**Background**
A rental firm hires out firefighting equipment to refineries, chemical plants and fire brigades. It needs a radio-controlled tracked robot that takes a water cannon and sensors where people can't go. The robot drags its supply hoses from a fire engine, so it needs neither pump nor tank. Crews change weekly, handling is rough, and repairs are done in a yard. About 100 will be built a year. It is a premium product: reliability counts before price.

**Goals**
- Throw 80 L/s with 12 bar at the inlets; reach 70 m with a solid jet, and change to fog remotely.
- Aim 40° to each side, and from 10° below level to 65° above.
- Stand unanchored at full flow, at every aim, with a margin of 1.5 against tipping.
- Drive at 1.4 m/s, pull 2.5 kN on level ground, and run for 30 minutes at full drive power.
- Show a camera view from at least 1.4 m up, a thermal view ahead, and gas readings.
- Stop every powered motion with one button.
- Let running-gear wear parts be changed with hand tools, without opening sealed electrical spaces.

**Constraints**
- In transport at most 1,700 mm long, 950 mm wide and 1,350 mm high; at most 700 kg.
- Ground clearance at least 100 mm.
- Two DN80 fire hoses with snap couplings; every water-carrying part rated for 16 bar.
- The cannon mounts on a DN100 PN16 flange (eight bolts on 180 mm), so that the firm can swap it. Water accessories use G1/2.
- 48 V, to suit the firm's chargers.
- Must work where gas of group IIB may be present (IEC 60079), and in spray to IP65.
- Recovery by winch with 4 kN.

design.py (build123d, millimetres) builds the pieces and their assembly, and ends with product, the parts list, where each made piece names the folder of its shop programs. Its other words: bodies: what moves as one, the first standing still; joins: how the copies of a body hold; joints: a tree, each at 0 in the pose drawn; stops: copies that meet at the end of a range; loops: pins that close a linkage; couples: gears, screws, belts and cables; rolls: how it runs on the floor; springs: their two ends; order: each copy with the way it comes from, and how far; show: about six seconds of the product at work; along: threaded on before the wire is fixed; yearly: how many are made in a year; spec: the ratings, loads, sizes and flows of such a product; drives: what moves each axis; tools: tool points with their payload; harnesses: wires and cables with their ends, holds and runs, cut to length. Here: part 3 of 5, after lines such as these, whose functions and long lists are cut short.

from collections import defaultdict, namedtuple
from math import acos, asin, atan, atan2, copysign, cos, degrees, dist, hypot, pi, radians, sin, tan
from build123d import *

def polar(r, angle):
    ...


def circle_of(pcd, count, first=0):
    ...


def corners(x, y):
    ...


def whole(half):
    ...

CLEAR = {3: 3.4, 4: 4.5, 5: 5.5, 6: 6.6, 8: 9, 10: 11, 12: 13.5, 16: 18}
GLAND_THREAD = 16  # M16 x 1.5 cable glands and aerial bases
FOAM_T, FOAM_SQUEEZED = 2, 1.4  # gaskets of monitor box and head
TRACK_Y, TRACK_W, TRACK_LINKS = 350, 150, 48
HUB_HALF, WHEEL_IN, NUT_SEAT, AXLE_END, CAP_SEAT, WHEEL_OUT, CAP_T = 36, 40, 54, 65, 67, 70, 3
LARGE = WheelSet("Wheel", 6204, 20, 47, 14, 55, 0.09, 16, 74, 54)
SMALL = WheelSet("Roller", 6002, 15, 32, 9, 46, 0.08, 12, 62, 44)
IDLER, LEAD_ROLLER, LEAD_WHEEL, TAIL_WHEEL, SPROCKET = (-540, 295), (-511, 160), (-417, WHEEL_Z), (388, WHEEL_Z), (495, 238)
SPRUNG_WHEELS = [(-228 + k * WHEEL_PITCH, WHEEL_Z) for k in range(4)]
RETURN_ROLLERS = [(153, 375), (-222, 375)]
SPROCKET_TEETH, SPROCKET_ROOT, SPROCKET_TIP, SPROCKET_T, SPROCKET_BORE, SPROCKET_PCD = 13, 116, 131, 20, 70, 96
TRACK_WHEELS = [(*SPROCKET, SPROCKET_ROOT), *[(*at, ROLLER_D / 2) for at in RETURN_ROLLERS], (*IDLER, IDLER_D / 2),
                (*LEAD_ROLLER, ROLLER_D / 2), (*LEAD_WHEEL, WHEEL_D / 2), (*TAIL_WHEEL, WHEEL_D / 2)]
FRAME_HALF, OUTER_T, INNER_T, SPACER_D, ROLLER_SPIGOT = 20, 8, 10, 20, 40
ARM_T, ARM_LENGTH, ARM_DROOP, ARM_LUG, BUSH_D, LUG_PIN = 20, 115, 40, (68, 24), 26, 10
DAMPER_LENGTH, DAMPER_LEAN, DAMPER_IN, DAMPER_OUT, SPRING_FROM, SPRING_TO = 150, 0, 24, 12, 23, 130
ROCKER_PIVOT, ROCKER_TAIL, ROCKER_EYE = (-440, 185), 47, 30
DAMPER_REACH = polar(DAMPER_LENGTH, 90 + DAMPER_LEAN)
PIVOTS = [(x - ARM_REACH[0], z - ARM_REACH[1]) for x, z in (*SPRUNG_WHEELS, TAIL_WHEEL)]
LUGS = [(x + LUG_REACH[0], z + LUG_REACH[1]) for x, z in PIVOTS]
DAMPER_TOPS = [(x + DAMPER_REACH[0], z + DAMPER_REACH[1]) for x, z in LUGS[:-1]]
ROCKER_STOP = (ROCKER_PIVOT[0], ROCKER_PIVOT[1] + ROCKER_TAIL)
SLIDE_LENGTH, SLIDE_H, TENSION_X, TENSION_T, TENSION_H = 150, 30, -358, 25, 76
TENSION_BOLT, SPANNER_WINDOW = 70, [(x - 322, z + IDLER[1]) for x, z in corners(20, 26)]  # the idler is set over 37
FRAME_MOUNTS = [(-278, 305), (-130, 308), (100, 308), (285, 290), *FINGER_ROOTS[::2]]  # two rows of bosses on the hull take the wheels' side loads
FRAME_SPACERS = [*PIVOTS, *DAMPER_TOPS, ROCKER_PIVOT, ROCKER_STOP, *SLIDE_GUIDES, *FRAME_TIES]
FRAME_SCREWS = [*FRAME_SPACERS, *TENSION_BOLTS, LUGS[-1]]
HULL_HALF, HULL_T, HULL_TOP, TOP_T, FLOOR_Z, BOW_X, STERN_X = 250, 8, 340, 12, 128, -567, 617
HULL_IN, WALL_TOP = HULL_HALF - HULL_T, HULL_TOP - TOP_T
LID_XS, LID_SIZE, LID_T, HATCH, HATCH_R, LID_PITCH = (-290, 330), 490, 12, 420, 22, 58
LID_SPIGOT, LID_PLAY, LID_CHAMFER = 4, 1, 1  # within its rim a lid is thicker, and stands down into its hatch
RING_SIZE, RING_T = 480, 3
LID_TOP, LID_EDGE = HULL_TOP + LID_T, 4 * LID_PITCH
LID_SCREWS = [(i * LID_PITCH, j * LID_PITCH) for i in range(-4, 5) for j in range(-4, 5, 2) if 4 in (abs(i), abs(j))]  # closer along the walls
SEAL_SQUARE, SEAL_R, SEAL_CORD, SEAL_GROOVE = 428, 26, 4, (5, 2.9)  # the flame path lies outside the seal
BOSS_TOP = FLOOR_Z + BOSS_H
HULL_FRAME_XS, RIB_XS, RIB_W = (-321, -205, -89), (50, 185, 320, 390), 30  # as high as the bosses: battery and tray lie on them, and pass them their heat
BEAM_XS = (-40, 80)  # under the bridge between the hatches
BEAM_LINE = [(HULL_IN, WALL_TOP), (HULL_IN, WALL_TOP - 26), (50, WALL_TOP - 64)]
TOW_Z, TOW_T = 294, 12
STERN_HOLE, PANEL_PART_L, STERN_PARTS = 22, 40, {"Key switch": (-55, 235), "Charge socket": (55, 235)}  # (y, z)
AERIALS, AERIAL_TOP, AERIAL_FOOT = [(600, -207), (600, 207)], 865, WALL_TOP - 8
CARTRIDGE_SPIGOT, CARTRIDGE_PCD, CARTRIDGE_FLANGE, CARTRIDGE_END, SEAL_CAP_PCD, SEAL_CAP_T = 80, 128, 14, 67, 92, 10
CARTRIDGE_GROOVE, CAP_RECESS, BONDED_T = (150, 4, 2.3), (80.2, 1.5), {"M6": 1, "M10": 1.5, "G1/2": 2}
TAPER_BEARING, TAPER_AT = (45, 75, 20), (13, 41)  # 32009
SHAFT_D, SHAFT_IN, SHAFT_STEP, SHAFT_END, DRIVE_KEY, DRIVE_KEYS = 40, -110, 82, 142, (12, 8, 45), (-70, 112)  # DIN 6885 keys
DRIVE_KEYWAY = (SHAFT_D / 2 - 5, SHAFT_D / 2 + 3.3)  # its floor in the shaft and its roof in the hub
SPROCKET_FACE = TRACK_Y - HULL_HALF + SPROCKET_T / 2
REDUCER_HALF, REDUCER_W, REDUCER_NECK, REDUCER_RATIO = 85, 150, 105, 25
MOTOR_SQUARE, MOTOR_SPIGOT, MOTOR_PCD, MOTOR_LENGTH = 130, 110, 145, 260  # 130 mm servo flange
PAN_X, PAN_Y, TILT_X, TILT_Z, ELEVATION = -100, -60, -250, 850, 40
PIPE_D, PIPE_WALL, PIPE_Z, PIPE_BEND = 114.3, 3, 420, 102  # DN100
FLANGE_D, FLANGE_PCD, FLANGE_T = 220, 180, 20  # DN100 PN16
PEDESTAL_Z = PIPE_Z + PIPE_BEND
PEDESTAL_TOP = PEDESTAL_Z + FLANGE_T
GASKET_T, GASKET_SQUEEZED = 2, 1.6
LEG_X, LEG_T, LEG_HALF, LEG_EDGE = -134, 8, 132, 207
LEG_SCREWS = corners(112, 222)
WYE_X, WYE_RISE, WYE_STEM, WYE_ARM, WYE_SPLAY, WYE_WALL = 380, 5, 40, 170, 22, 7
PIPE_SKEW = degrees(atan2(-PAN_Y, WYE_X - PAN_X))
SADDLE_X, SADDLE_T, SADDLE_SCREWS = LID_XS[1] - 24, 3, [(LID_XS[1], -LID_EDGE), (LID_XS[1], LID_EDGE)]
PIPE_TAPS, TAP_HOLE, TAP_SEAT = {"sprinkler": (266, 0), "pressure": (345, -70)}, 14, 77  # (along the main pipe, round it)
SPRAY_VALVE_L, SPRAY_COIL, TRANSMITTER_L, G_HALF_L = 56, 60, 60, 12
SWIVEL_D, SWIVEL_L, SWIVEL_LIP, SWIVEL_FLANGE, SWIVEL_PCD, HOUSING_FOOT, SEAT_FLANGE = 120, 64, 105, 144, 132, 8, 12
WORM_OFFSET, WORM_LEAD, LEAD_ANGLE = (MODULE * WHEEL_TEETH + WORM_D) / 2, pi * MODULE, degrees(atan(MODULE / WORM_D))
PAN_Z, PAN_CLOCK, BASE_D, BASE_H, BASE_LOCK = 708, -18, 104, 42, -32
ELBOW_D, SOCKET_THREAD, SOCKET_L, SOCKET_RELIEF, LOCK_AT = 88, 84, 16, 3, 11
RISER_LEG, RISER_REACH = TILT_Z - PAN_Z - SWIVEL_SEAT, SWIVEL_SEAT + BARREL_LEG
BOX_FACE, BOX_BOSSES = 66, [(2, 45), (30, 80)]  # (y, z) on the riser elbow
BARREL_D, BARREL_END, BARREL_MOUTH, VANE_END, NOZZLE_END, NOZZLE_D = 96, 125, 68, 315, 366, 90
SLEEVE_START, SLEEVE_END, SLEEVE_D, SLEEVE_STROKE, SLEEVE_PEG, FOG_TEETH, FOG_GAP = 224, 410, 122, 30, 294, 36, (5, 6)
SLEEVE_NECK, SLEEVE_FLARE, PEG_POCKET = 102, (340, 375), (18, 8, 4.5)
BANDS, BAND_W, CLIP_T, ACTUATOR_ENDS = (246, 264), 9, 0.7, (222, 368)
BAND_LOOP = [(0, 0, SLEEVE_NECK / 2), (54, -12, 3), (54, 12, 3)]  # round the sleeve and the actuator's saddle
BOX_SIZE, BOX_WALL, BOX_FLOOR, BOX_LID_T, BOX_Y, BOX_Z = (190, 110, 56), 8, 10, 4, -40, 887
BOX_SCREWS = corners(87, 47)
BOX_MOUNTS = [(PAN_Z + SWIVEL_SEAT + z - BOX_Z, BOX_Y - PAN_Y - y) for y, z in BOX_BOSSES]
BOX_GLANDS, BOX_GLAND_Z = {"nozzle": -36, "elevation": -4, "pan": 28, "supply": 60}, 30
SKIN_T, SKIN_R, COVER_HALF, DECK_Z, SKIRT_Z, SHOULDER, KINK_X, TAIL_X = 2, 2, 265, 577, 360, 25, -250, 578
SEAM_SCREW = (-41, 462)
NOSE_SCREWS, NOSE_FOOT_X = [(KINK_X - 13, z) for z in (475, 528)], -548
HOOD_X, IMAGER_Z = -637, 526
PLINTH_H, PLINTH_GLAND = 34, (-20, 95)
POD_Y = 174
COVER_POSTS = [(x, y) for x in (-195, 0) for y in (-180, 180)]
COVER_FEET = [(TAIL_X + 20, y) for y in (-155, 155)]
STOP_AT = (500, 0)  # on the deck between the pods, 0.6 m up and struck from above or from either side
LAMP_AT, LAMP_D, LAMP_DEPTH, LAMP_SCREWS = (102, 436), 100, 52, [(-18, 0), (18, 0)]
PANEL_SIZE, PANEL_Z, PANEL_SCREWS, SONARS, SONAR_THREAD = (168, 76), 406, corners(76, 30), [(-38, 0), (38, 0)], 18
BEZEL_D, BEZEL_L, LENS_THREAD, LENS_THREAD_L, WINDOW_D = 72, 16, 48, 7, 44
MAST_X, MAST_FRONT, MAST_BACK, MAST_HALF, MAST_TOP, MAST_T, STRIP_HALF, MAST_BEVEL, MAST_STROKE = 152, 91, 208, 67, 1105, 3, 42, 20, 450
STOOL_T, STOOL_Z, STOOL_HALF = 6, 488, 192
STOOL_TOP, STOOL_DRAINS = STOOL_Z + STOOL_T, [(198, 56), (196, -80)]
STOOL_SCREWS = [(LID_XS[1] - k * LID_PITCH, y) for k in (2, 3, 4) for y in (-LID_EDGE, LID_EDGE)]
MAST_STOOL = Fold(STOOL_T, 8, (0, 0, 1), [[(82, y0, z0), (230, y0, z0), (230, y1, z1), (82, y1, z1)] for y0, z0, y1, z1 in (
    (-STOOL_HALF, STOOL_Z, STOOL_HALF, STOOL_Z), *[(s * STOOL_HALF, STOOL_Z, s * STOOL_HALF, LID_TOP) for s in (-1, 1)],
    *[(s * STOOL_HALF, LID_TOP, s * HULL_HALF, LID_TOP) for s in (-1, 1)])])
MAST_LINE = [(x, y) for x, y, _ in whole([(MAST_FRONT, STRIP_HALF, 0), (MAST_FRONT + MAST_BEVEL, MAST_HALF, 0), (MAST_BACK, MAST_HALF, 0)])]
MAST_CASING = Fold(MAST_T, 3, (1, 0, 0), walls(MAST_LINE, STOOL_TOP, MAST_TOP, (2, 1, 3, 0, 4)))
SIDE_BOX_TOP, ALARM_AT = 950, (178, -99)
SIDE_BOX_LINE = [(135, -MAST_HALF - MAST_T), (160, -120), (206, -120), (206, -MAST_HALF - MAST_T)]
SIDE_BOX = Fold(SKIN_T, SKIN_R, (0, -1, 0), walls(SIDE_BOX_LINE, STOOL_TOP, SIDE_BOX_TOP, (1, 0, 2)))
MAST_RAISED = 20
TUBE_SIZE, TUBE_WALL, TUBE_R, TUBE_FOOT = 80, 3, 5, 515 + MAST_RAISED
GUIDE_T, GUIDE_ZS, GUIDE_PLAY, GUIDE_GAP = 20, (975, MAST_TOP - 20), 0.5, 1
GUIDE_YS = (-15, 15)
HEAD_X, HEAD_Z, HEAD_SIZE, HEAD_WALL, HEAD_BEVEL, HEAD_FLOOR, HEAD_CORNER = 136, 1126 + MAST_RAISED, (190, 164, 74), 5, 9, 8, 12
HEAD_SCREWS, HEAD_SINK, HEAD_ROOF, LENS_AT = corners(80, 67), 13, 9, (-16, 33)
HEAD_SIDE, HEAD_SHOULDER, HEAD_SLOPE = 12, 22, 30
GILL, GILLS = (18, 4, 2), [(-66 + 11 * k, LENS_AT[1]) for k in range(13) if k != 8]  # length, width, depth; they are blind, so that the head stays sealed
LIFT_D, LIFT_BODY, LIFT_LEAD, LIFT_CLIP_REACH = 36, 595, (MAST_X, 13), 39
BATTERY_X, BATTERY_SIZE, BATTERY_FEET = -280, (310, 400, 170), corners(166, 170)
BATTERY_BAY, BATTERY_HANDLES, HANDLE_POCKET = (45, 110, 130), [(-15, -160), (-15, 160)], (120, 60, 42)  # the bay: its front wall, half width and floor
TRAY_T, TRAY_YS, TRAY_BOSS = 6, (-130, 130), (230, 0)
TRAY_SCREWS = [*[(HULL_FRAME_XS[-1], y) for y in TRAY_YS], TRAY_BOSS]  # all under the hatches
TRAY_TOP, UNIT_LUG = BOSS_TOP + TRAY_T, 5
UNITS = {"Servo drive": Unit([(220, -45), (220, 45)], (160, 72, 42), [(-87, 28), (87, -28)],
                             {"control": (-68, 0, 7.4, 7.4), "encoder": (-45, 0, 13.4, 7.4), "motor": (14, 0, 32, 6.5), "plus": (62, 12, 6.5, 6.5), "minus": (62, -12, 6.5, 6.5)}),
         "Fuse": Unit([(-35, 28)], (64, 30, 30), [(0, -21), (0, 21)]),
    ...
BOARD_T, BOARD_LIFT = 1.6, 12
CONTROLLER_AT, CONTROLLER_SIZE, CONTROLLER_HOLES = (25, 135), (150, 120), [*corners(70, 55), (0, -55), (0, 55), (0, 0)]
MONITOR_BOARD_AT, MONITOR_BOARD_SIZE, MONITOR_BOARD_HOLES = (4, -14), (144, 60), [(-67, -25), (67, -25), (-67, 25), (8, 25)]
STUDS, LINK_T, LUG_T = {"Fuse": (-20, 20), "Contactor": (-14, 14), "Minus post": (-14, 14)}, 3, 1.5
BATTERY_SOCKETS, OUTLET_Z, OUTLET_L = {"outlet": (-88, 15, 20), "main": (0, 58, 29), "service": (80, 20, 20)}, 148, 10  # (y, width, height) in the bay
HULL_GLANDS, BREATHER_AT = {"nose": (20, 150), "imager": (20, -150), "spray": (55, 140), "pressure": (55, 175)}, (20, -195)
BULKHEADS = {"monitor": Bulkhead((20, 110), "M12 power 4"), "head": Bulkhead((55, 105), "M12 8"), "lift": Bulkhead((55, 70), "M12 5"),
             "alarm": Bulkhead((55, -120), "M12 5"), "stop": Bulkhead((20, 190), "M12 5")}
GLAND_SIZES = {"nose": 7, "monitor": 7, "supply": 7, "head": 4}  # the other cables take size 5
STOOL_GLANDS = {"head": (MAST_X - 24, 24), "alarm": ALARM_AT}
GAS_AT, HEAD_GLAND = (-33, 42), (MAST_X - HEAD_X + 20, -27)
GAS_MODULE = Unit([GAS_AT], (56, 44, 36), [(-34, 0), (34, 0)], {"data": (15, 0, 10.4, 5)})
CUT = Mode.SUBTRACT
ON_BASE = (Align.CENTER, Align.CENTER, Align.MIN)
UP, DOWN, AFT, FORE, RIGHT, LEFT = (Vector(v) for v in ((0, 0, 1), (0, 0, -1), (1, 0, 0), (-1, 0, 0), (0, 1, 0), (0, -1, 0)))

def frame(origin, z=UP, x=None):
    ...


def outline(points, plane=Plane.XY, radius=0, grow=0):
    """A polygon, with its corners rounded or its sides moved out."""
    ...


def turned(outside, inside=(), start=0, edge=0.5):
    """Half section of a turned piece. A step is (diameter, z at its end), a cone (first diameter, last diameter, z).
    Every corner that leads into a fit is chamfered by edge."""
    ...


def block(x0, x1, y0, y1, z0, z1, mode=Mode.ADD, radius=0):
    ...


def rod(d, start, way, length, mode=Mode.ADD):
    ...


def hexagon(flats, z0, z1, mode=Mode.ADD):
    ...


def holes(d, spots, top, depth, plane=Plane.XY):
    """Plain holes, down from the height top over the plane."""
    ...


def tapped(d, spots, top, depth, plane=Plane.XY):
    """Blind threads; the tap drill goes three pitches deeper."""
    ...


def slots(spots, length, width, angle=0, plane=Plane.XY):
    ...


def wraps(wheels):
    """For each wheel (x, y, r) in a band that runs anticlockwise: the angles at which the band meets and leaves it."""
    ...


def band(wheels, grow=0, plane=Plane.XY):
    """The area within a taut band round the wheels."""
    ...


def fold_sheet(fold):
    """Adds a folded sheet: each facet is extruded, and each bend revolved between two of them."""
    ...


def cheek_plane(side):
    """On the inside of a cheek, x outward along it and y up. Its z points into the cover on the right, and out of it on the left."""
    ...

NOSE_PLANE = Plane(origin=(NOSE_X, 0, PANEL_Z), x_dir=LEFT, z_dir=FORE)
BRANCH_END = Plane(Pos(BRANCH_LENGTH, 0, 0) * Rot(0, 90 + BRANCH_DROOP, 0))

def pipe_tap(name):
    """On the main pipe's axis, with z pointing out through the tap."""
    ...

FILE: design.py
def make_nozzle_actuator():
    """A screw drive in a sealed case, on a saddle with a slot for each band. It rides on the sleeve and pushes against the nozzle body."""
    with BuildPart() as case:
        block(64, 128, -32, 32, *ACTUATOR_ENDS, radius=12)
        chamfer(case.faces().sort_by(Axis.Z)[-1].edges() + case.faces().sort_by(Axis.Z)[0].edges(), 4)
        rod(44, (96, 0, ACTUATOR_ENDS[1]), UP, 6)
        block(40, 64, -15, 15, BANDS[0] - 6, BANDS[1] + BAND_W + 6)
        rod(SLEEVE_NECK, (0, 0, ACTUATOR_ENDS[0]), UP, 100, CUT)
        for z in BANDS:
            extrude(band(BAND_LOOP, CLIP_T + 0.3, Plane.XY.offset(z - 0.2)) - band(BAND_LOOP, 0, Plane.XY.offset(z - 0.2)), BAND_W + 0.4, mode=CUT)
        for x0, x1, half in ((64, 70, 4.1), (70, 82, 10.05)):
            block(x0, x1, -half, half, SLEEVE_PEG - 12, SLEEVE_PEG + SLEEVE_STROKE + 12, CUT)
    return case.part


def make_actuator_slider():
    with BuildPart() as slider:
        block(70.05, 81.95, -10, 10, SLEEVE_PEG - 12, SLEEVE_PEG + 12)
        extrude(slots([(0, SLEEVE_PEG)], PEG_POCKET[0] - 0.2, PEG_POCKET[1] - 0.2, 90, Plane.YZ.offset(NOZZLE_D / 2 - PEG_POCKET[2] + 0.5)), 32)
    return slider.part


def make_band_clamp():
    with BuildPart() as clamp:
        extrude(band(BAND_LOOP, CLIP_T), BAND_W)
        rod(BAND_W - 1, (-12, SLEEVE_NECK / 2 + 4, BAND_W / 2), AFT, 24)
        extrude(band(BAND_LOOP), BAND_W, mode=CUT)
    return clamp.part


def pocket_with_posts(x, y, post, radius, z):
    """A pocket of these half sizes that leaves a screw post in each corner."""
    points = [(sx * a, sy * b) for sx, sy in corners(1, 1) for a, b in ((x, y - post), (x - post, y))[::sx * sy]]
    return outline(points, Plane.XY.offset(z), radius)


def make_monitor_box():
    length, width, depth = BOX_SIZE
    with BuildPart() as box:
        extrude(outline(corners(length / 2, width / 2), radius=10), depth)
        extrude(pocket_with_posts(length / 2 - BOX_WALL, width / 2 - BOX_WALL, 8, 8.5, BOX_FLOOR), depth, mode=CUT)
        tapped(4, BOX_SCREWS, depth, 10)
        holes(CLEAR[6], BOX_MOUNTS, BOX_FLOOR, BOX_FLOOR)
        tapped(3, MONITOR_BOARD_HOLES, BOX_FLOOR, 6, Plane(origin=MONITOR_BOARD_AT))
        for x in BOX_GLANDS.values():
            rod(GLAND_THREAD, (x, width / 2, BOX_GLAND_Z), LEFT, BOX_WALL, CUT)
    return box.part


def make_box_lid():
    with BuildPart() as lid:
        extrude(outline(corners(BOX_SIZE[0] / 2, BOX_SIZE[1] / 2), radius=10), BOX_LID_T)
        holes(CLEAR[4], BOX_SCREWS, BOX_LID_T, BOX_LID_T)
    return lid.part


def make_box_gasket():
    with BuildPart() as gasket:
        extrude(outline(corners(BOX_SIZE[0] / 2, BOX_SIZE[1] / 2), radius=10), FOAM_T)
        extrude(pocket_with_posts(BOX_SIZE[0] / 2 - BOX_WALL, BOX_SIZE[1] / 2 - BOX_WALL, 8, 8.5, 0), FOAM_T, mode=CUT)
        holes(CLEAR[4], BOX_SCREWS, FOAM_T, FOAM_T)
    return gasket.part


# ======== Mast

def make_mast_stool():
    with BuildPart() as stool:
        fold_sheet(MAST_STOOL)
        holes(CLEAR[10], STOOL_SCREWS, LID_TOP + STOOL_T, STOOL_T)
        holes(CLEAR[10], [(MAST_X, 0)], STOOL_TOP, STOOL_T)
        holes(GLAND_THREAD, STOOL_GLANDS.values(), STOOL_TOP, STOOL_T)
        holes(8, [LIFT_LEAD, *STOOL_DRAINS], STOOL_TOP, STOOL_T)
    return stool.part


def make_mast_casing():
    with BuildPart() as casing:
        fold_sheet(MAST_CASING)
    return casing.part

def make_mast_strip():
    """Closes the casing's front, which the brake must leave open."""
    with BuildPart() as strip:
        block(-STRIP_HALF, STRIP_HALF, STOOL_TOP, MAST_TOP, 0, MAST_T)
        holes(CLEAR[5], [(y, z + GUIDE_T / 2) for y in GUIDE_YS for z in GUIDE_ZS], MAST_T, MAST_T)
    return strip.part


def make_side_box():
    (x0, y), (x1, _) = SIDE_BOX_LINE[1:3]
    with BuildPart() as box:
        fold_sheet(SIDE_BOX)
        extrude(slots([((x0 + x1) / 2, SIDE_BOX_TOP - 18 - 14 * k) for k in range(4)], 24, 6, 0, Plane.XZ.offset(-y)), SKIN_T, mode=CUT)
    return box.part


def make_side_box_top():
    with BuildPart() as top:
        extrude(outline(SIDE_BOX_LINE), STOOL_T)
        holes(GLAND_THREAD, [ALARM_AT], STOOL_T, STOOL_T)
    return top.part


def make_alarm():
    with BuildPart() as alarm:
        revolve(turned([(GLAND_THREAD, 0), (24, 20), (24, 42, 28), (42, 60), (38, 96), (54, 116)], start=-12, edge=1.5))
    return alarm.part


def make_mast_guide():
    """It is screwed to the strip and stands 1 clear of the casing, as folding and welding stray. The opening takes the largest tube of EN 755-8."""
    half = TUBE_SIZE / 2 + GUIDE_PLAY
    with BuildPart() as guide:
        extrude(outline([(x - GUIDE_GAP * (x > MAST_X), y - copysign(GUIDE_GAP, y)) for x, y in MAST_LINE], radius=5), GUIDE_T)
        block(MAST_X - half, MAST_X + half, -half, half, 0, GUIDE_T, CUT, radius=TUBE_R)
        tapped(5, [(GUIDE_T / 2, y) for y in GUIDE_YS], -MAST_FRONT, 15, Plane.ZY)
    return guide.part


def make_mast_tube():
    with BuildPart() as tube:
        with BuildSketch():
            RectangleRounded(TUBE_SIZE, TUBE_SIZE, TUBE_R)
            RectangleRounded(TUBE_SIZE - 2 * TUBE_WALL, TUBE_SIZE - 2 * TUBE_WALL, TUBE_R - TUBE_WALL, mode=CUT)
        extrude(amount=HEAD_Z - HEAD_FLOOR - TUBE_FOOT)
    return tube.part


def make_lift_body():
    """In-line push rod: motor and gears below, the screw's tube above."""
    with BuildPart() as body:
        revolve(turned([(LIFT_D, LIFT_BODY)], [(10, 18), (0, LIFT_BODY - MAST_STROKE - 35), (28.1, LIFT_BODY - 15), (20.1, LIFT_BODY)]))
    return body.part


def make_lift_rod():
    foot, top = LIFT_BODY - MAST_STROKE - 35 + MAST_RAISED, HEAD_Z - HEAD_FLOOR - STOOL_TOP
    with BuildPart() as ram:
        revolve(turned([(28, foot + 20), (20, top)], [(0, top - 18), (10, top)], foot))
    return ram.part


def make_head_floor():
    with BuildPart() as floor:
        extrude(outline(corners(HEAD_SIZE[0] / 2, HEAD_SIZE[1] / 2), radius=HEAD_CORNER), HEAD_FLOOR)
        holes(6, HEAD_SCREWS, HEAD_FLOOR, HEAD_FLOOR)
        holes(CLEAR[10], [(MAST_X - HEAD_X, 0)], HEAD_FLOOR, HEAD_FLOOR)
        holes(GLAND_THREAD, [HEAD_GLAND], HEAD_FLOOR, HEAD_FLOOR)
        holes(30, [GAS_AT], HEAD_FLOOR, HEAD_FLOOR)  # the gas module breathes through it
        holes(4, GAS_MODULE.feet, HEAD_FLOOR, HEAD_FLOOR, Plane(origin=GAS_AT))
    return floor.part


def head_pocket():
    return pocket_with_posts(HEAD_SIZE[0] / 2 - HEAD_WALL, HEAD_SIZE[1] / 2 - HEAD_SIDE, 24, 10.5, 0)


def make_head_gasket():
    with BuildPart() as gasket:
        extrude(outline(corners(HEAD_SIZE[0] / 2, HEAD_SIZE[1] / 2), radius=HEAD_CORNER), FOAM_T)
        extrude(head_pocket(), FOAM_T, mode=CUT)
        holes(CLEAR[6], HEAD_SCREWS, FOAM_T, FOAM_T)
    return gasket.part


def make_head():
    length, width, high = HEAD_SIZE
    with BuildPart() as head:
        extrude(outline(corners(length / 2, width / 2), radius=HEAD_CORNER), high)
        chamfer(head.faces().sort_by(Axis.Z)[-1].edges(), HEAD_BEVEL)
        for side in (-1, 1):
            shoulder = [(width / 2, high - HEAD_SHOULDER), (width / 2, high), (width / 2 - HEAD_SHOULDER * tan(radians(HEAD_SLOPE)), high)]
            extrude(outline([(side * y, z) for y, z in shoulder], Plane.YZ), length, both=True, mode=CUT)
            extrude(slots(GILLS, *GILL[:2], 90, Plane.XZ.offset(side * width / 2)), -side * GILL[2], mode=CUT)
        extrude(head_pocket(), high - HEAD_ROOF, mode=CUT)
        holes(CLEAR[6], HEAD_SCREWS, high, high)
        holes(11, HEAD_SCREWS, high, HEAD_SINK)
        rod(LENS_THREAD + 0.5, (-length / 2, *LENS_AT), AFT, HEAD_WALL + 2, CUT)
    return head.part


# ======== Electrics

def make_tray():
    with BuildPart() as tray:
        extrude(outline([(x, y) for x, y, _ in whole([(-100, 180, 0), (-70, 204, 0), (118, 204, 0), (118, 96, 0), (315, 96, 0)])], radius=8), TRAY_T)
        holes(CLEAR[8], TRAY_SCREWS, TRAY_T, TRAY_T)
        holes(4, [(x + u, y + v) for unit in UNITS.values() for x, y in unit.at for u, v in unit.feet], TRAY_T, TRAY_T)
        holes(3, CONTROLLER_HOLES, TRAY_T, TRAY_T, Plane(origin=CONTROLLER_AT))
    return tray.part


def make_unit(unit, studs=()):
    """A bought box on two screw lugs, with terminal studs on its top."""
    length, width, high = unit.size
    with BuildPart() as box:
        extrude(outline(corners(length / 2, width / 2), radius=4), high - 4 * bool(studs))
        extrude(band([(*foot, 6) for foot in unit.feet]), UNIT_LUG)
        holes(CLEAR[4], unit.feet, UNIT_LUG, UNIT_LUG)
        for x, y, long, wide in unit.sockets.values():
            block(x - long / 2, x + long / 2, y - wide / 2, y + wide / 2, high - 9, high, CUT)
        for x in studs:
            rod(18, (x, 0, high), DOWN, 4)
            rod(8, (x, 0, high), UP, 16)
    return box.part


def make_battery():
    """Its three sockets lie in a bay that is open to the front hatch; two people lift it by the bars in its top."""
    (length, width, high), (wall, half, floor), (long, wide, deep) = BATTERY_SIZE, BATTERY_BAY, HANDLE_POCKET
    with BuildPart() as battery:
        extrude(outline(corners(length / 2, width / 2), radius=12), high)
        for x, y in BATTERY_FEET[1:3]:
            block(-x - 10, x + 10, y - 15, y + 15, 0, 4, radius=5)
        holes(CLEAR[8], BATTERY_FEET, 4, 4)
        for x, y in BATTERY_HANDLES:
            block(x - long / 2, x + long / 2, y - wide / 2, y + wide / 2, high - deep, high, CUT, radius=10)
            rod(14, (x - long / 2, y, high - 10), AFT, long)
        block(wall, length / 2, -half, half, floor, high, CUT)
        for y, across, tall in BATTERY_SOCKETS.values():
            block(wall, wall + OUTLET_L, y - across / 2, y + across / 2, OUTLET_Z - tall / 2, OUTLET_Z + tall / 2)
    return battery.part


def stud(name, k):
    """Where a terminal stud leaves its unit."""
    (x, y), = UNITS[name].at
    return Vector(x + STUDS[name][k], y, TRAY_TOP + UNITS[name].size[2])


def make_fuse_link():
    """60 mm2 of copper from the fuse to the contactor."""
    span = (stud("Contactor", 0) - stud("Fuse", 1)).length
    with BuildPart() as link:
        block(-10, span + 10, -10, 10, 0, LINK_T, radius=4)
        holes(CLEAR[8], [(0, 0), (span, 0)], LINK_T, LINK_T)
    return link.part


def make_tie_mount():
    """The cable lies on its bridge, along x."""
    with BuildPart() as mount:
        block(-10, 10, -10, 10, 0, 1.5, radius=2)
        block(-5, 5, -3, 3, 1.5, 5)
        block(-2.5, 2.5, -3, 3, 1.5, 3.5, CUT)
    return mount.part


def make_panel_part(head):
    """A flameproof M22 x 1.5 panel part; head lists its steps outside the wall."""
    with BuildPart() as part:
        revolve(turned([(19, -HULL_T - 2), (STERN_HOLE, 0), *head], start=-PANEL_PART_L, edge=1))
    return part.part


def make_bulkhead_part(head):
    """A flameproof M16 x 1.5 socket or breather; head lists its steps over the hexagon."""
    with BuildPart() as part:
        revolve(turned([(GLAND_THREAD, 4), *head], start=-TOP_T))
        hexagon(19, 0, 4)
    return part.part


def board(size, spots):
    with BuildPart() as laminate:
        Box(*size, BOARD_T, align=ON_BASE)
        holes(3.2, spots, BOARD_T, BOARD_T)
    return laminate.part


def make_controller_board():
    return board(CONTROLLER_SIZE, CONTROLLER_HOLES)


def make_monitor_board():
    return board(MONITOR_BOARD_SIZE, MONITOR_BOARD_HOLES)


# ======== Where each copy goes, how it is held, and in which order it is fitted
# Every screw and set screw, and the threads of the water way, go in with medium threadlocker.

PLACES, BODIES = defaultdict(list), defaultdict(list, hull=[])
JOINS, JOINTS, STOPS, LOOPS, COUPLES, SPRINGS, DRIVES, ORDER = [], [], [], [], [], [], [], []
SIDES = {"left": LEFT, "right": RIGHT}
HOME, HOLDS, SOCKETS = Location(), {}, {}


def spot(place, x=0, y=0, z=0):
    return (place * Pos(x, y, z)).position


def toward(place, way=UP):
    return spot(place, *way) - place.position


def fit(steps, name, places, way=None, travel=40, body="hull", join=None, **more):
    """Places copies of a piece as one step. They come along their own z unless a way is given; join is (to what, how)."""
    places = places if isinstance(places, list) else [places]
    copies = [f"{name}-{len(PLACES[name]) + k + 1}" for k in range(len(places))]
    PLACES[name] += places
    BODIES[body] += copies
    steps.append({"put": list(copies), **(more or ({"from": toward(places[0]) if way is None else way, "travel": travel} if steps else {}))})
    if join:
        JOINS.extend([copy, join[0], join[1]] for copy in copies)
    return copies[0] if len(copies) == 1 else copies


def also(steps, name, place, body="hull", join=None):
    """A further part of the unit that the last step puts."""
    copy = fit([], name, place, body=body, join=join)
    steps[-1]["put"].append(copy)
    return copy


def fit_group(steps, name, group, way=UP, travel=60, **more):
    steps += [{"group": name, "steps": group}, {"put": ["@" + name], **(more or {"from": way, "travel": travel})}]


def screws(steps, name, place, spots, z, body="hull", under=None):
    """under is a washer and its thickness."""
    if under:
        fit(steps, under[0], [place * Pos(x, y, z) for x, y in spots], travel=10, body=body)
        z += under[1]
    return fit(steps, name, [place * Pos(x, y, z) for x, y in spots], travel=int(name.split("x")[-1]) + 2, body=body)


def fit_glands(steps, where, places, body="hull"):
    for cable, place in places.items():
        gland = fit(steps, f"Gland {GLAND_SIZES.get(cable, 5)}", place, body=body)
        HOLDS[f"{cable} {where}"] = {"by": gland, "at": spot(place, z=12), "along": toward(place)}


def fit_tie_mount(steps, name, carrier, at, up, along, body="hull", **more):
    mount = fit(steps, "Tie mount", frame(at, up, along), travel=10, body=body, join=(carrier, "glue"), **more)
    HOLDS[name] = {"tie": mount, "at": Vector(at) + up * 9, "along": Vector(along).normalized()}


def hinge(name, on, at, axis, **more):
    JOINTS.append({"name": name, "type": "hinge", "on": on, "moves": name, "at": at, "axis": axis, **more})


def slide(name, on, at, axis, travel, between):
    JOINTS.append({"name": name, "type": "slide", "on": on, "moves": name, "at": at, "axis": axis, "range": travel})
    STOPS.extend({"joint": name, "at": end, "between": between} for end in travel)


def bearing(steps, number, place, seat, journal, travel=45, way=None):
    """seat and journal are (copy, body)."""
    # Transition fits: shoulders, nuts and caps hold the rings along the axis
    fit(steps, f"Bearing {number} outer", place, way, travel, seat[1], (seat[0], "press"))
    also(steps, f"Bearing {number} inner", place, journal[1], (journal[0], "press"))


OVER = Rot(180, 0, 0)


def outward(out, at=(0, 0), v=0):
    """On a track's middle plane, or v outside it, with z pointing outward."""
    return frame(Vector(at[0], 0, at[1]) + out * (TRACK_Y + v), out, AFT)


def upright(out, v0, v1, at=(0, 0), turn=0):
    """For a flat piece that fills v0 to v1; left and right are the same piece."""
    return frame((at[0], max(out.Y * (TRACK_Y + v) for v in (v0, v1)), at[1]), LEFT, AFT) * Rot(0, 0, turn)


def athwart(x, out=RIGHT):
    """For a flat piece that stands across the hull, drawn in (y, z)."""
    return frame((x, 0, 0), AFT * out.Y, out)


def arm_swing(length):
    """How far a swing arm has risen when its damper has this length."""
    lever, post = hypot(*ARM_LUG), dist(PIVOTS[0], DAMPER_TOPS[0])
    spread = lambda side: degrees(acos((lever ** 2 + post ** 2 - side ** 2) / (2 * lever * post)))
    return round(spread(DAMPER_LENGTH) - spread(length), 2)


def build_hull():
    """Frames, ribs and beams have a continuous 6 mm fillet on both sides, and their ends are welded through."""
    floor = fit(ORDER, "Hull floor", HOME)
    walls_ = [fit(ORDER, "Hull side", upright(out, HULL_IN - TRACK_Y, HULL_HALF - TRACK_Y), out, join=(floor, "weld")) for out in SIDES.values()]  # MAG fillet welds
    fit(ORDER, "Floor boss", [Pos(x, y, FLOOR_Z) for x, y in [(BATTERY_X + x, y) for x, y in BATTERY_FEET] + [TRAY_BOSS]], join=(floor, "weld"))
    bars = fit(ORDER, "Floor rib", [Pos(x, 0, FLOOR_Z) for x in RIB_XS], travel=220, join=(floor, "weld"))
    webs = fit(ORDER, "Hull frame", [athwart(x) for x in HULL_FRAME_XS], UP, 220, join=(floor, "weld"))
    roof = []
    top = fit(roof, "Hull top", Pos(0, 0, WALL_TOP), join=(floor, "weld"))
    fit(roof, "Hatch ring", [Pos(x, 0, WALL_TOP - RING_T) for x in LID_XS], DOWN, join=(top, "weld"))
    fit(roof, "Blind disc", [Pos(x, y, WALL_TOP - RING_T) for x, y in COVER_FEET], DOWN, join=(top, "weld"))
    bars += fit(roof, "Bridge beam", [athwart(x) for x in BEAM_XS], DOWN, join=(top, "weld"))
    fit_group(ORDER, "hull top", roof)
    JOINS.extend([web, top, "weld"] for web in webs)
    for wall, out in zip(walls_, SIDES.values()):
        JOINS.extend([piece, wall, "weld"] for piece in (top, *bars, *webs))
        fit(ORDER, "Wall rib", [athwart(x, out) for x in RIB_XS], out, join=(wall, "weld"))
        fit(ORDER, "Frame boss", [outward(out, at, HULL_HALF - TRACK_Y) for at in FRAME_MOUNTS], join=(wall, "weld"))
        fit(ORDER, "Pedestal leg", Pos(LEG_X, 0, 0) * Rot(0, 0, 180 * (out is LEFT)), out, join=(top, "weld"))
    for x, way in ((BOW_X - HULL_T, FORE), (STERN_X + HULL_T, AFT)):
        fit(ORDER, "Tow eye", frame((x, 0, TOW_Z), UP, way), way, join=(floor, "weld"))


MOTORS = {side: frame(outward(out, SPROCKET, HULL_IN - REDUCER_W / 2 - TRACK_Y).position + FORE * REDUCER_NECK, AFT, -out) for side, out in SIDES.items()}


def build_track_drive(side, out):
    """Motor, reducer and output cartridge. Gives the place of the shaft, turned so that a tooth stands in a window of the track."""
    turning, spinning = f"{side} sprocket", f"{side} rotor"
    wall = outward(out, SPROCKET, HULL_HALF - TRACK_Y)
    u, w = polar(1, wraps(TRACK_WHEELS)[0][0])
    keyed = frame(wall.position, out, (u, 0, w))
    gearbox = wall * Pos(0, 0, -HULL_T - REDUCER_W / 2)
    motor = MOTORS[side]
    case = fit(ORDER, "Reducer case", gearbox, path=[out * -40, FORE * 50 + UP * 8, FORE * 50, UP * 260])
    output = also(ORDER, "Reducer output", keyed * Pos(0, 0, -HULL_T - REDUCER_W / 2), turning)
    pinion = also(ORDER, "Reducer input", motor, spinning)
    unit, spindle, cover = [], [], []
    housing = fit(unit, "Cartridge", wall)
    fit(unit, "Flame bush", wall, travel=90, join=(housing, "press"))
    shaft = fit(spindle, "Drive shaft", keyed, body=turning)
    for z, way in zip(TAPER_AT, (-out, out)):
        bearing(spindle, 32009, wall * Pos(0, 0, z), (housing, "hull"), (shaft, turning), 150, way)
    fit_group(unit, f"{side} shaft", spindle, out, 180)
    fit(unit, "Cap O-ring", wall * Pos(0, 0, CARTRIDGE_END - CAP_RECESS[1] / 2), travel=90)
    cap = fit(cover, "Seal cap", wall)
    fit(cover, "Shaft seal", wall * Pos(0, 0, CARTRIDGE_END), -out, join=(cap, "press"))
    fit_group(unit, f"{side} seal cap", cover, out, 90)
    screws(unit, "Screw M6x20", wall, circle_of(SEAL_CAP_PCD, 4, 45), CARTRIDGE_END + SEAL_CAP_T)
    fit(unit, "Drive key", [keyed * frame((DRIVE_KEYWAY[0], 0, z), AFT, UP) for z in DRIVE_KEYS], travel=12, body=turning)
    fit(unit, "Cartridge O-ring", wall * Pos(0, 0, CARTRIDGE_GROOVE[2] / 2), -out, 120)
    fit_group(ORDER, f"{side} cartridge", unit, out, 120)
    screws(ORDER, "Screw M10x40", wall, circle_of(CARTRIDGE_PCD, 6), CARTRIDGE_FLANGE, under=("Bonded seal M10", BONDED_T["M10"]))
    stator = fit(ORDER, "Track motor", motor, path=[FORE * 56, out * -80 + DOWN * 14, AFT * 20, out * -87, AFT * 56, UP * 270])
    rotor = also(ORDER, "Track motor rotor", motor, spinning)
    bolts = sorted((motor * OVER * Pos(x, y, 12) for x, y in circle_of(MOTOR_PCD, 4, 45)), key=lambda at: at.position.Z)
    fit(ORDER, "Screw M8x25", bolts[:2], path=[FORE * 400, out * -60, FORE * 120, UP * 260])
    fit(ORDER, "Screw M8x25", bolts[2:], path=[FORE * 40, UP * 28, out * -60, UP * 260])
    fit_tie_mount(ORDER, f"{side} reducer", case, Vector(440, 0, 290) + out * (HULL_IN - REDUCER_W), -out, AFT)
    tip, belly = (spot(athwart(BEAM_XS[1], out), *at) for at in BEAM_LINE[1:])
    rise = (tip - belly).normalized()
    fit_tie_mount(ORDER, f"{side} bridge", "Bridge beam-2", belly + rise * 20, rise.cross(AFT) * out.Y, AFT, path=[DOWN * 10, AFT * 70, UP * 120])
    hinge(turning, "hull", spot(wall, z=TAPER_AT[1]), LEFT)
    hinge(spinning, "hull", motor.position, AFT)
    COUPLES.append({"follows": spinning, "drive": turning, "ratio": REDUCER_RATIO, "between": [pinion, output], "unit": True})
    DRIVES.append({"joint": turning, "by": [stator, rotor], "rated": 220, "peak": 550, "speed": 720, "brake": True})
    return keyed


def wheel_set(steps, size, name, middle, carrier, body):
    """Hub, bearings and live axle of a wheel pair."""
    hub = fit(steps, f"{size.name} hub", middle, travel=70, body=body, join=carrier and (carrier, "press"))
    shaft = f"{size.name} axle-{len(PLACES[size.name + ' axle']) + 1}"
    bearing(steps, size.bearing, middle * OVER * Pos(0, 0, HUB_HALF - size.width), (hub, body), (shaft, name))
    fit(steps, f"{size.name} axle", middle, travel=110, body=name)
    bearing(steps, size.bearing, middle * Pos(0, 0, HUB_HALF - size.width), (hub, body), (shaft, name))
    hinge(name, body, middle.position, LEFT)


def fit_wheels(steps, stations, flip):
    """One wheel of each pair with its tyre and nut; the outer ones also get their caps."""
    for name, middle, size, disc, rubber in stations:
        at = middle * flip
        rim = fit(steps, disc, at, body=name)
        if rubber:
            fit(steps, rubber, at, body=name, join=(rim, "glue"))
        fit(steps, f"Nut M{size.thread}x1.5", at * Pos(0, 0, NUT_SEAT), travel=20, body=name)
        if flip is HOME:
            fit(steps, f"{size.name} cap", at * Pos(0, 0, CAP_SEAT), travel=10, body=name)
            screws(steps, "Button screw M4x10", at, circle_of(size.cap_pcd, 4), CAP_SEAT + CAP_T, name)


def build_running_gear(side, out, keyed):
    unit, stations, turning = [], [], f"{side} sprocket"

    def station(steps, name, at, size, disc, rubber=None, carrier=None, body="hull"):
        wheel_set(steps, size, f"{side} {name}", outward(out, at), carrier, body)
        stations.append((f"{side} {name}", outward(out, at), size, disc, rubber))

    def pivoted(steps, piece, pivot, turn, body):
        arm = fit(steps, piece, upright(out, -ARM_T / 2, ARM_T / 2, pivot, turn), body=body)
        for flip in (HOME, OVER):
            fit(steps, "Arm bush", outward(out, pivot) * flip, travel=15, body=body, join=(arm, "press"))
        return arm

    fit(unit, "Inner plate", upright(out, -FRAME_HALF - INNER_T, -FRAME_HALF))
    spacers = fit(unit, "Spacer", [outward(out, at) for at in FRAME_SPACERS + FRAME_MOUNTS])
    fit(unit, "Tail spacer", outward(out, LUGS[-1]) * OVER, out)
    bench, body = [], f"{side} rocker"
    rocker = pivoted(bench, "Rocker", ROCKER_PIVOT, 0, body)
    station(bench, "lead roller", LEAD_ROLLER, SMALL, "Roller", None, rocker, body)
    station(bench, "wheel 1", LEAD_WHEEL, LARGE, "Road wheel", "Road tyre", rocker, body)
    fit_group(unit, body, bench, out, 100)
    swing = round(degrees(2 * asin((ROCKER_EYE - SPACER_D) / 4 / ROCKER_TAIL)), 1)
    hinge(body, "hull", outward(out, ROCKER_PIVOT).position, LEFT, range=[-swing, swing], holds_by="load")  # the ground rocks it
    STOPS.extend({"joint": body, "at": end, "between": [rocker, spacers[FRAME_SPACERS.index(ROCKER_STOP)]]} for end in (-swing, swing))
    for k, (at, pivot, lug) in enumerate(zip([*SPRUNG_WHEELS, TAIL_WHEEL], PIVOTS, LUGS), 2):
        bench, body = [], "hull" if at == TAIL_WHEEL else f"{side} arm {k}"  # the tail arm lies 10 under the sprocket's teeth: it is clamped, and props the recoil
        arm = pivoted(bench, "Swing arm", pivot, -ARM_DROOP, body)
        station(bench, f"wheel {k}", at, LARGE, "Road wheel", "Road tyre", arm, body)
        if at != TAIL_WHEEL:
            eye, tube, ram = frame(outward(out, lug).position, (DAMPER_REACH[0], 0, DAMPER_REACH[1]), (DAMPER_REACH[1], 0, -DAMPER_REACH[0])), f"{side} damper {k}", f"{side} damper rod {k}"
            eye *= Rot(0, 0, 180 * (out is LEFT))
            piston = fit(bench, "Damper rod", eye, body=ram)
            cylinder = also(bench, "Damper body", eye, tube)
            SPRINGS.append({"copy": also(bench, "Damper spring", eye * Pos(0, 0, SPRING_FROM), tube), "from": [tube, spot(eye, z=SPRING_TO)], "to": [ram, spot(eye, z=SPRING_FROM)]})
            fit(bench, "Damper pin", outward(out, lug, 18), body=ram)
            hinge(body, "hull", outward(out, pivot).position, LEFT, range=[arm_swing(DAMPER_LENGTH + DAMPER_OUT), arm_swing(DAMPER_LENGTH - DAMPER_IN)])
            hinge(tube, "hull", spot(eye, z=DAMPER_LENGTH), LEFT)
            slide(ram, tube, spot(eye, z=64), toward(eye), [-DAMPER_OUT, DAMPER_IN], [piston, cylinder])
            LOOPS.append({"between": [ram, body], "at": eye.position, "axis": LEFT})
        fit_group(unit, f"{side} arm {k}", bench, out, 100)
    fit(unit, "Tail spacer", outward(out, LUGS[-1]))
    bench = []
    carrier = fit(bench, "Idler slide", outward(out, IDLER))
    station(bench, "idler", IDLER, LARGE, "Idler wheel", "Idler tyre", carrier)
    fit_group(unit, f"{side} idler", bench, out, 100)
    bench, tip = [], frame(outward(out, IDLER).position + AFT * SLIDE_LENGTH, AFT, UP)
    fit(bench, "Tension block", outward(out, (TENSION_X, IDLER[1])))
    fit(bench, "Lock nut M16", tip * Pos(0, 0, TENSION_X + TENSION_T / 2 - tip.position.X))
    fit(bench, "Bolt M16x70", tip * Pos(0, 0, TENSION_BOLT), travel=TENSION_BOLT)
    fit_group(unit, f"{side} tensioner", bench, out)
    for k, at in enumerate(RETURN_ROLLERS, 1):
        station(unit, f"return roller {k}", at, SMALL, "Roller")
    fit(unit, "Outer plate", upright(out, FRAME_HALF, FRAME_HALF + OUTER_T), out, 60)
    fit(unit, "Screw M10x60", [outward(out, at, FRAME_HALF + OUTER_T) for at in FRAME_SCREWS], travel=62)
    fit_wheels(unit, stations, OVER)
    fit_group(ORDER, f"{side} frame", unit, out, 150)
    fit(ORDER, "Screw M10x80", [outward(out, at, FRAME_HALF + OUTER_T) for at in FRAME_MOUNTS], travel=82)
    bench = []
    fit(bench, "Sprocket hub", keyed, body=turning)
    sprocket = fit(bench, "Sprocket", keyed * Pos(0, 0, SPROCKET_FACE - SPROCKET_T), -out, body=turning)
    screws(bench, "Screw M10x30", keyed, circle_of(SPROCKET_PCD, 6), SPROCKET_FACE + 12, turning)
    fit_group(ORDER, turning, bench, out, 100)
    fit(ORDER, "End plate", keyed * Pos(0, 0, SHAFT_END), body=turning)
    screws(ORDER, "Screw M12x30", keyed, [(0, 0)], SHAFT_END + 6, turning)
    track = fit(ORDER, "Track", upright(out, 0, 0), in_place="wound")  # endless: it is pushed on sideways with the sprocket lying in it
    fit_wheels(ORDER, stations, HOME)
    COUPLES.extend({"follows": name, "drive": turning, "between": [next(c for c in BODIES[name] if c.rpartition("-")[0] == (rubber or disc)), sprocket], "belt": track}
                   for name, _, _, disc, rubber in stations)


CONTROLLER = Pos(*CONTROLLER_AT, TRAY_TOP + BOARD_LIFT)


def fit_board(steps, name, place, spots, body="hull"):
    fit(steps, "Board spacer", [place * Pos(x, y, -BOARD_LIFT) for x, y in spots], travel=60, body=body)
    fit(steps, name, place, travel=60, body=body)
    screws(steps, "Screw M3x18", place, spots, BOARD_T, body)


def build_electrics():
    tray = []
    fit(tray, "Tray", Pos(0, 0, BOSS_TOP))
    for name, unit in UNITS.items():
        for at in unit.at:
            fit(tray, name, Pos(*at, TRAY_TOP))
            screws(tray, "Screw M4x10", Pos(*at, TRAY_TOP), unit.feet, UNIT_LUG)
    fit(tray, "Fuse link", Pos(stud("Fuse", 1)))
    fit(tray, "Nut M8", [Pos(at + UP * LINK_T) for at in (stud("Fuse", 1), stud("Contactor", 0))])
    fit_board(tray, "Controller board", CONTROLLER, CONTROLLER_HOLES)
    fit(tray, "Nut M8", [Pos(stud(name, k) + UP * LUG_T * lugs) for name, k, lugs in (("Fuse", 0, 1), ("Contactor", 1, 2), ("Minus post", 0, 1), ("Minus post", 1, 2))])
    fit_group(ORDER, "tray", tray, path=[UP * 25, FORE * 396, UP * 180, FORE * 500])  # wired and torqued on the bench
    screws(ORDER, "Screw M8x16", HOME, TRAY_SCREWS, TRAY_TOP)
    fit(ORDER, "Battery", Pos(BATTERY_X, 0, BOSS_TOP), path=[UP * 40, FORE * 42, UP * 144, FORE * 500])
    screws(ORDER, "Screw M8x16", Pos(BATTERY_X, 0, BOSS_TOP), BATTERY_FEET, 4)
    for name, (y, z) in STERN_PARTS.items():
        fit(ORDER, name, frame((STERN_X + HULL_T, y, z), AFT, UP), travel=45)
    fit_glands(ORDER, "hull", {cable: Pos(*at, HULL_TOP) for cable, at in HULL_GLANDS.items()})
    for name, (at, plug) in BULKHEADS.items():
        SOCKETS[name] = fit(ORDER, f"Socket {plug}", Pos(*at, HULL_TOP))
    fit(ORDER, "Breather", Pos(*BREATHER_AT, HULL_TOP))
    fit(ORDER, "Aerial", [Pos(x, y, HULL_TOP) for x, y in AERIALS], travel=20)
    for name, x, path in zip(("front lid", "rear lid"), LID_XS, ([UP * (LID_SPIGOT + 4), FORE * 550], [UP * 60])):
        cover = []
        fit(cover, "Lid", Pos(x, 0, HULL_TOP))
        fit(cover, "Lid seal", Pos(x, 0, HULL_TOP + SEAL_GROOVE[1] / 2), DOWN)
        fit_group(ORDER, name, cover, path=path)
    for cable, side in (("nose", 1), ("imager", -1)):
        for k, (x, y) in enumerate(((-120, 150), (-380, 90)), 1):
            fit_tie_mount(ORDER, f"{cable} lid {k}", "Lid-1", (x, side * y, LID_TOP), UP, AFT)
    fit_tie_mount(ORDER, "water lid", "Lid-2", (200, 155, LID_TOP), UP, AFT)


WYE = Pos(WYE_X, 0, PIPE_Z) * Rot(0, -WYE_RISE, 0)
BRANCHES = [WYE * Pos(WYE_STEM, 0, 0) * Rot(0, 0, side * WYE_SPLAY) * Pos(WYE_ARM, 0, 0) for side in (-1, 1)]
INLETS = [branch * BRANCH_END.location for branch in BRANCHES]
PIPE_RUN = Pos(PAN_X, PAN_Y, PIPE_Z) * Rot(0, 0, PIPE_SKEW)
TAPS = {name: PIPE_RUN * Pos(PIPE_BEND, 0, 0) * pipe_tap(name) for name in PIPE_TAPS}
SPRAY_VALVE, TRANSMITTER = (tap * Pos(0, 0, TAP_SEAT + BONDED_T["G1/2"]) for tap in TAPS.values())

def build_pipework():
    for x, way in zip(LID_XS, (FORE, UP)):
        for name, z in (("Washer M10", LID_TOP), ("Screw M10x25", LID_TOP + 2)):
            fit(ORDER, name, [Pos(x + u, v, z) for u, v in LID_SCREWS if (x + u, v) not in STOOL_SCREWS + SADDLE_SCREWS], path=[UP * 45, way * 400])
    pipes, run = [], PIPE_RUN
    plate = fit(pipes, "Pedestal plate", Pos(0, 0, PEDESTAL_Z))  # all TIG welded
    elbow = fit(pipes, "Pipe elbow", run * frame((0, 0, PIPE_BEND), DOWN, RIGHT), join=(plate, "weld"))
    main = fit(pipes, "Main pipe", run * Pos(PIPE_BEND, 0, 0), toward(run, AFT), join=(elbow, "weld"))
    wye = fit(pipes, "Wye", WYE, toward(WYE, AFT), join=(main, "weld"))
    for tap in TAPS.values():
        fit(pipes, "Pipe outlet", tap, join=(main, "weld"))
    for branch, inlet in zip(BRANCHES, INLETS):
        pipe = fit(pipes, "Branch pipe", branch, toward(branch, AFT), join=(wye, "weld"))
        fit(pipes, "Inlet nipple", inlet, join=(pipe, "weld"))
    fit(pipes, "Pipe saddle", HOME, DOWN, 60, join=(main, "weld"))
    for name, at in (("Pressure transmitter", TRANSMITTER), ("Spray valve", SPRAY_VALVE), ("Sprinkler", SPRAY_VALVE * Pos(0, 0, SPRAY_VALVE_L + BONDED_T["G1/2"]))):
        fit(pipes, "Sprinkler seal", at * Pos(0, 0, -BONDED_T["G1/2"]), travel=15)
        fit(pipes, name, at, travel=15)
    fit_group(ORDER, "pipework", pipes, UP, 200)
    screws(ORDER, "Lid screw M10x30", HOME, SADDLE_SCREWS, LID_TOP + SADDLE_T, under=("Thick washer M10", 4))
    screws(ORDER, "Screw M10x30", Pos(LEG_X, 0, 0), LEG_SCREWS, PEDESTAL_TOP)
    stand, foot = [], Pos(PAN_X, PAN_Y, PEDESTAL_TOP)
    fit(ORDER, "Flange gasket", foot * Pos(0, 0, (GASKET_SQUEEZED - GASKET_T) / 2))
    disc = fit(stand, "Monitor flange", foot * Pos(0, 0, GASKET_SQUEEZED))
    fit(stand, "Riser", Pos(PAN_X, PAN_Y, 0), join=(disc, "weld"))
    fit_group(ORDER, "riser", stand)
    screws(ORDER, "Bolt M16x40", foot, circle_of(FLANGE_PCD, 8, 22.5), GASKET_SQUEEZED + FLANGE_T)
    fit(ORDER, "Cover post", [Pos(x, y, PEDESTAL_TOP) for x, y in COVER_POSTS])


def build_mast_casing():
    mast, foot = [], Pos(MAST_X, 0, STOOL_TOP)
    stool = fit(mast, "Mast stool", HOME)
    casing = fit(mast, "Mast casing", HOME, join=(stool, "weld"))
    fit(mast, "Mast strip", frame((MAST_FRONT, 0, 0), FORE, LEFT), join=(casing, "weld"))
    box = fit(mast, "Side box", HOME, LEFT, join=(casing, "weld"))
    fit(mast, "Side box top", Pos(0, 0, SIDE_BOX_TOP), join=(box, "weld"))
    fit_glands(mast, "stool", {"head": Pos(*STOOL_GLANDS["head"], STOOL_TOP), "alarm": Pos(*STOOL_GLANDS["alarm"], STOOL_Z) * OVER})
    body = fit(mast, "Lift body", foot, travel=640)
    ram = also(mast, "Lift rod", foot, "mast")
    for name, z, turn in (("low clip", 280, -45), ("high clip", LIFT_BODY - 40, -45), ("loop clip", LIFT_BODY - 30, -135)):
        at = foot * Pos(0, 0, z) * Rot(0, 0, turn)
        HOLDS[name] = {"by": fit(mast, "Lift clip", at, travel=360, join=(body, "clamp")), "at": spot(at, -LIFT_CLIP_REACH), "along": UP}
    screws(mast, "Screw M10x20", foot * OVER, [(0, 0)], STOOL_T)
    fit_group(ORDER, "mast casing", mast, UP, 200)
    screws(ORDER, "Lid screw M10x30", HOME, STOOL_SCREWS, LID_TOP + STOOL_T, under=("Washer M10", 2))
    slide("mast", "hull", (MAST_X, 0, GUIDE_ZS[1]), UP, [-MAST_RAISED, MAST_STROKE - MAST_RAISED], [ram, body])
    DRIVES.append({"joint": "mast", "by": [body, ram], "rated": 500, "peak": 750, "speed": 20, "brake": True})  # its screw locks itself


def fit_camera(steps, name, place, wall, path, body="hull"):
    fit(steps, name, place, body=body, path=path)
    eye = []
    bezel = fit(eye, "Bezel", place * Pos(0, 0, wall), body=body)
    fit(eye, f"{name} window", place * Pos(0, 0, wall + LENS_THREAD_L + 3), -toward(place), body=body, join=(bezel, "glue"))
    fit_group(steps, f"{name} bezel", eye, toward(place), 20)


IMAGER = frame((HOOD_X, 0, IMAGER_Z), FORE, UP)
PANEL = NOSE_PLANE.location * Pos(0, 0, SKIN_T)
LAMPS = [cheek_plane(side).location * Pos(*LAMP_AT, side * SKIN_T) * Rot(90 + 90 * side, 0, 90 - 90 * side) for side in (-1, 1)]


def build_cover():
    shell, top = [], DECK_Z + SKIN_T
    deck = fit(shell, "Deck", HOME)  # corner seams TIG welded and dressed
    plinth = fit(shell, "Plinth", Pos(0, 0, top), join=(deck, "weld"))
    fore_deck = fit(shell, "Fore deck", HOME, DOWN, join=(plinth, "weld"))
    for out in SIDES.values():
        inside = COVER_HALF - TRACK_Y
        fit(shell, "Side wall", upright(out, inside, inside + SKIN_T), out, join=(deck, "weld"))
        wall = fit(shell, "Fore wall", upright(out, inside, inside + SKIN_T), out, join=(fore_deck, "weld"))
        for name, spots in (("Nose strap", NOSE_SCREWS), ("Seam strap", [SEAM_SCREW])):
            strap = fit(shell, name, upright(out, inside - SKIN_T, inside), -out, join=(wall, "weld"))  # spot welds
            fit(shell, "Clinch nut", [outward(out, at, inside - SKIN_T) * OVER for at in spots], travel=10, join=(strap, "press"))
        fit(shell, "Button screw M5x8", outward(out, SEAM_SCREW, inside + SKIN_T), travel=12)
    fit(shell, "Pod", [Pos(0, y, top) for y in (-POD_Y, POD_Y)], join=(deck, "weld"))
    fit_glands(shell, "plinth", {"monitor": Pos(*PLINTH_GLAND, top + PLINTH_H + SKIN_T)})
    fit(shell, "Gland nut", Pos(*PLINTH_GLAND, top + PLINTH_H) * OVER)
    for k, (x, y) in enumerate(((110, 170), (400, 90)), 1):
        fit_tie_mount(shell, f"stop deck {k}", deck, (x, y, DECK_Z), DOWN, AFT)
    fit(shell, "Stop button", Pos(*STOP_AT, top), travel=45)
    fit(shell, "Button nut", Pos(*STOP_AT, DECK_Z) * OVER, travel=42)
    fit_group(ORDER, "cover", shell, UP, 820)
    screws(ORDER, "Button screw M6x12", HOME, COVER_POSTS, top)
    screws(ORDER, "Button screw M6x12", HOME, COVER_FEET, HULL_TOP + SKIN_T)


def build_nose():
    """Last on and first off: behind it lie lamps, sensors and the front lid, and under that the battery."""
    shell = []
    bonnet = fit(shell, "Bonnet", HOME)  # seams TIG welded and dressed
    fit(shell, "Hood", HOME, join=(bonnet, "weld"))
    fit(shell, "Clinch nut", [NOSE_PLANE.location * Pos(x, y) * OVER for x, y in PANEL_SCREWS], travel=10, join=(bonnet, "press"))
    for (side, out), lamp in zip(SIDES.items(), LAMPS):
        flank = fit(shell, f"{side.title()} flank", HOME, out, join=(bonnet, "weld"))
        fit(shell, "Nose foot", frame((NOSE_FOOT_X - out.Y * RING_T / 2, 0, 0), AFT * out.Y, out), DOWN, join=(flank, "weld"))
        light = []
        panel = fit(light, "Lamp panel", cheek_plane(out.Y).location * Pos(0, 0, min(out.Y, 0) * SKIN_T), join=(flank, "weld"))  # spot welds
        fit(light, "Lamp bracket", lamp, -toward(lamp), join=(panel, "weld"))  # spot welds
        fit_group(shell, f"{side} lamp panel", light, path=[toward(lamp) * -25, -out * 40, DOWN * 220])
    for lamp in LAMPS:
        fit(shell, "Lamp", lamp, path=[DOWN * 54, DOWN * 30 - toward(lamp) * 10, DOWN * 160])
        screws(shell, "Button screw M5x10", lamp * OVER, LAMP_SCREWS, LAMP_DEPTH + SKIN_T)
    fit_camera(shell, "Thermal imager", IMAGER, SKIN_T, [AFT * 30, DOWN * 250])
    fit(shell, "Front panel", PANEL)
    screws(shell, "Button screw M5x10", PANEL, PANEL_SCREWS, SKIN_T)
    fit(shell, "Obstacle sensor", [PANEL * Pos(x, y, SKIN_T) for x, y in SONARS])
    fit(shell, "Sensor nut", [PANEL * Pos(x, y) * OVER for x, y in SONARS])
    fit_group(ORDER, "nose", shell, FORE, 450)
    for out in SIDES.values():
        fit(ORDER, "Button screw M5x8", [outward(out, at, COVER_HALF + SKIN_T - TRACK_Y) for at in NOSE_SCREWS], travel=12)


PAN = Pos(PAN_X, PAN_Y, PAN_Z) * Rot(0, 0, PAN_CLOCK)
TILT = frame((TILT_X, PAN_Y + RISER_REACH, TILT_Z), LEFT, AFT)
JET = Vector(-cos(radians(ELEVATION)), 0, sin(radians(ELEVATION)))
BARREL = frame((TILT_X, PAN_Y, TILT_Z), JET, JET.cross(RIGHT))
BOX = frame((PAN_X + BOX_FACE, BOX_Y, BOX_Z), AFT, UP)
SOCKET_SEAL = SOCKET_L + SOCKET_RELIEF / 2
PAN_WORM, TILT_WORM = (at * frame((WORM_OFFSET, 0, SWIVEL_L / 2), way, FORE) for at, way in ((PAN, RIGHT), (TILT, LEFT)))
# Through a worm of 43 % efficiency; the peak is that of the bridges' current limit, 2.9 A.
SWIVEL_DRIVE = {"rated": 115, "peak": 130, "speed": 7}
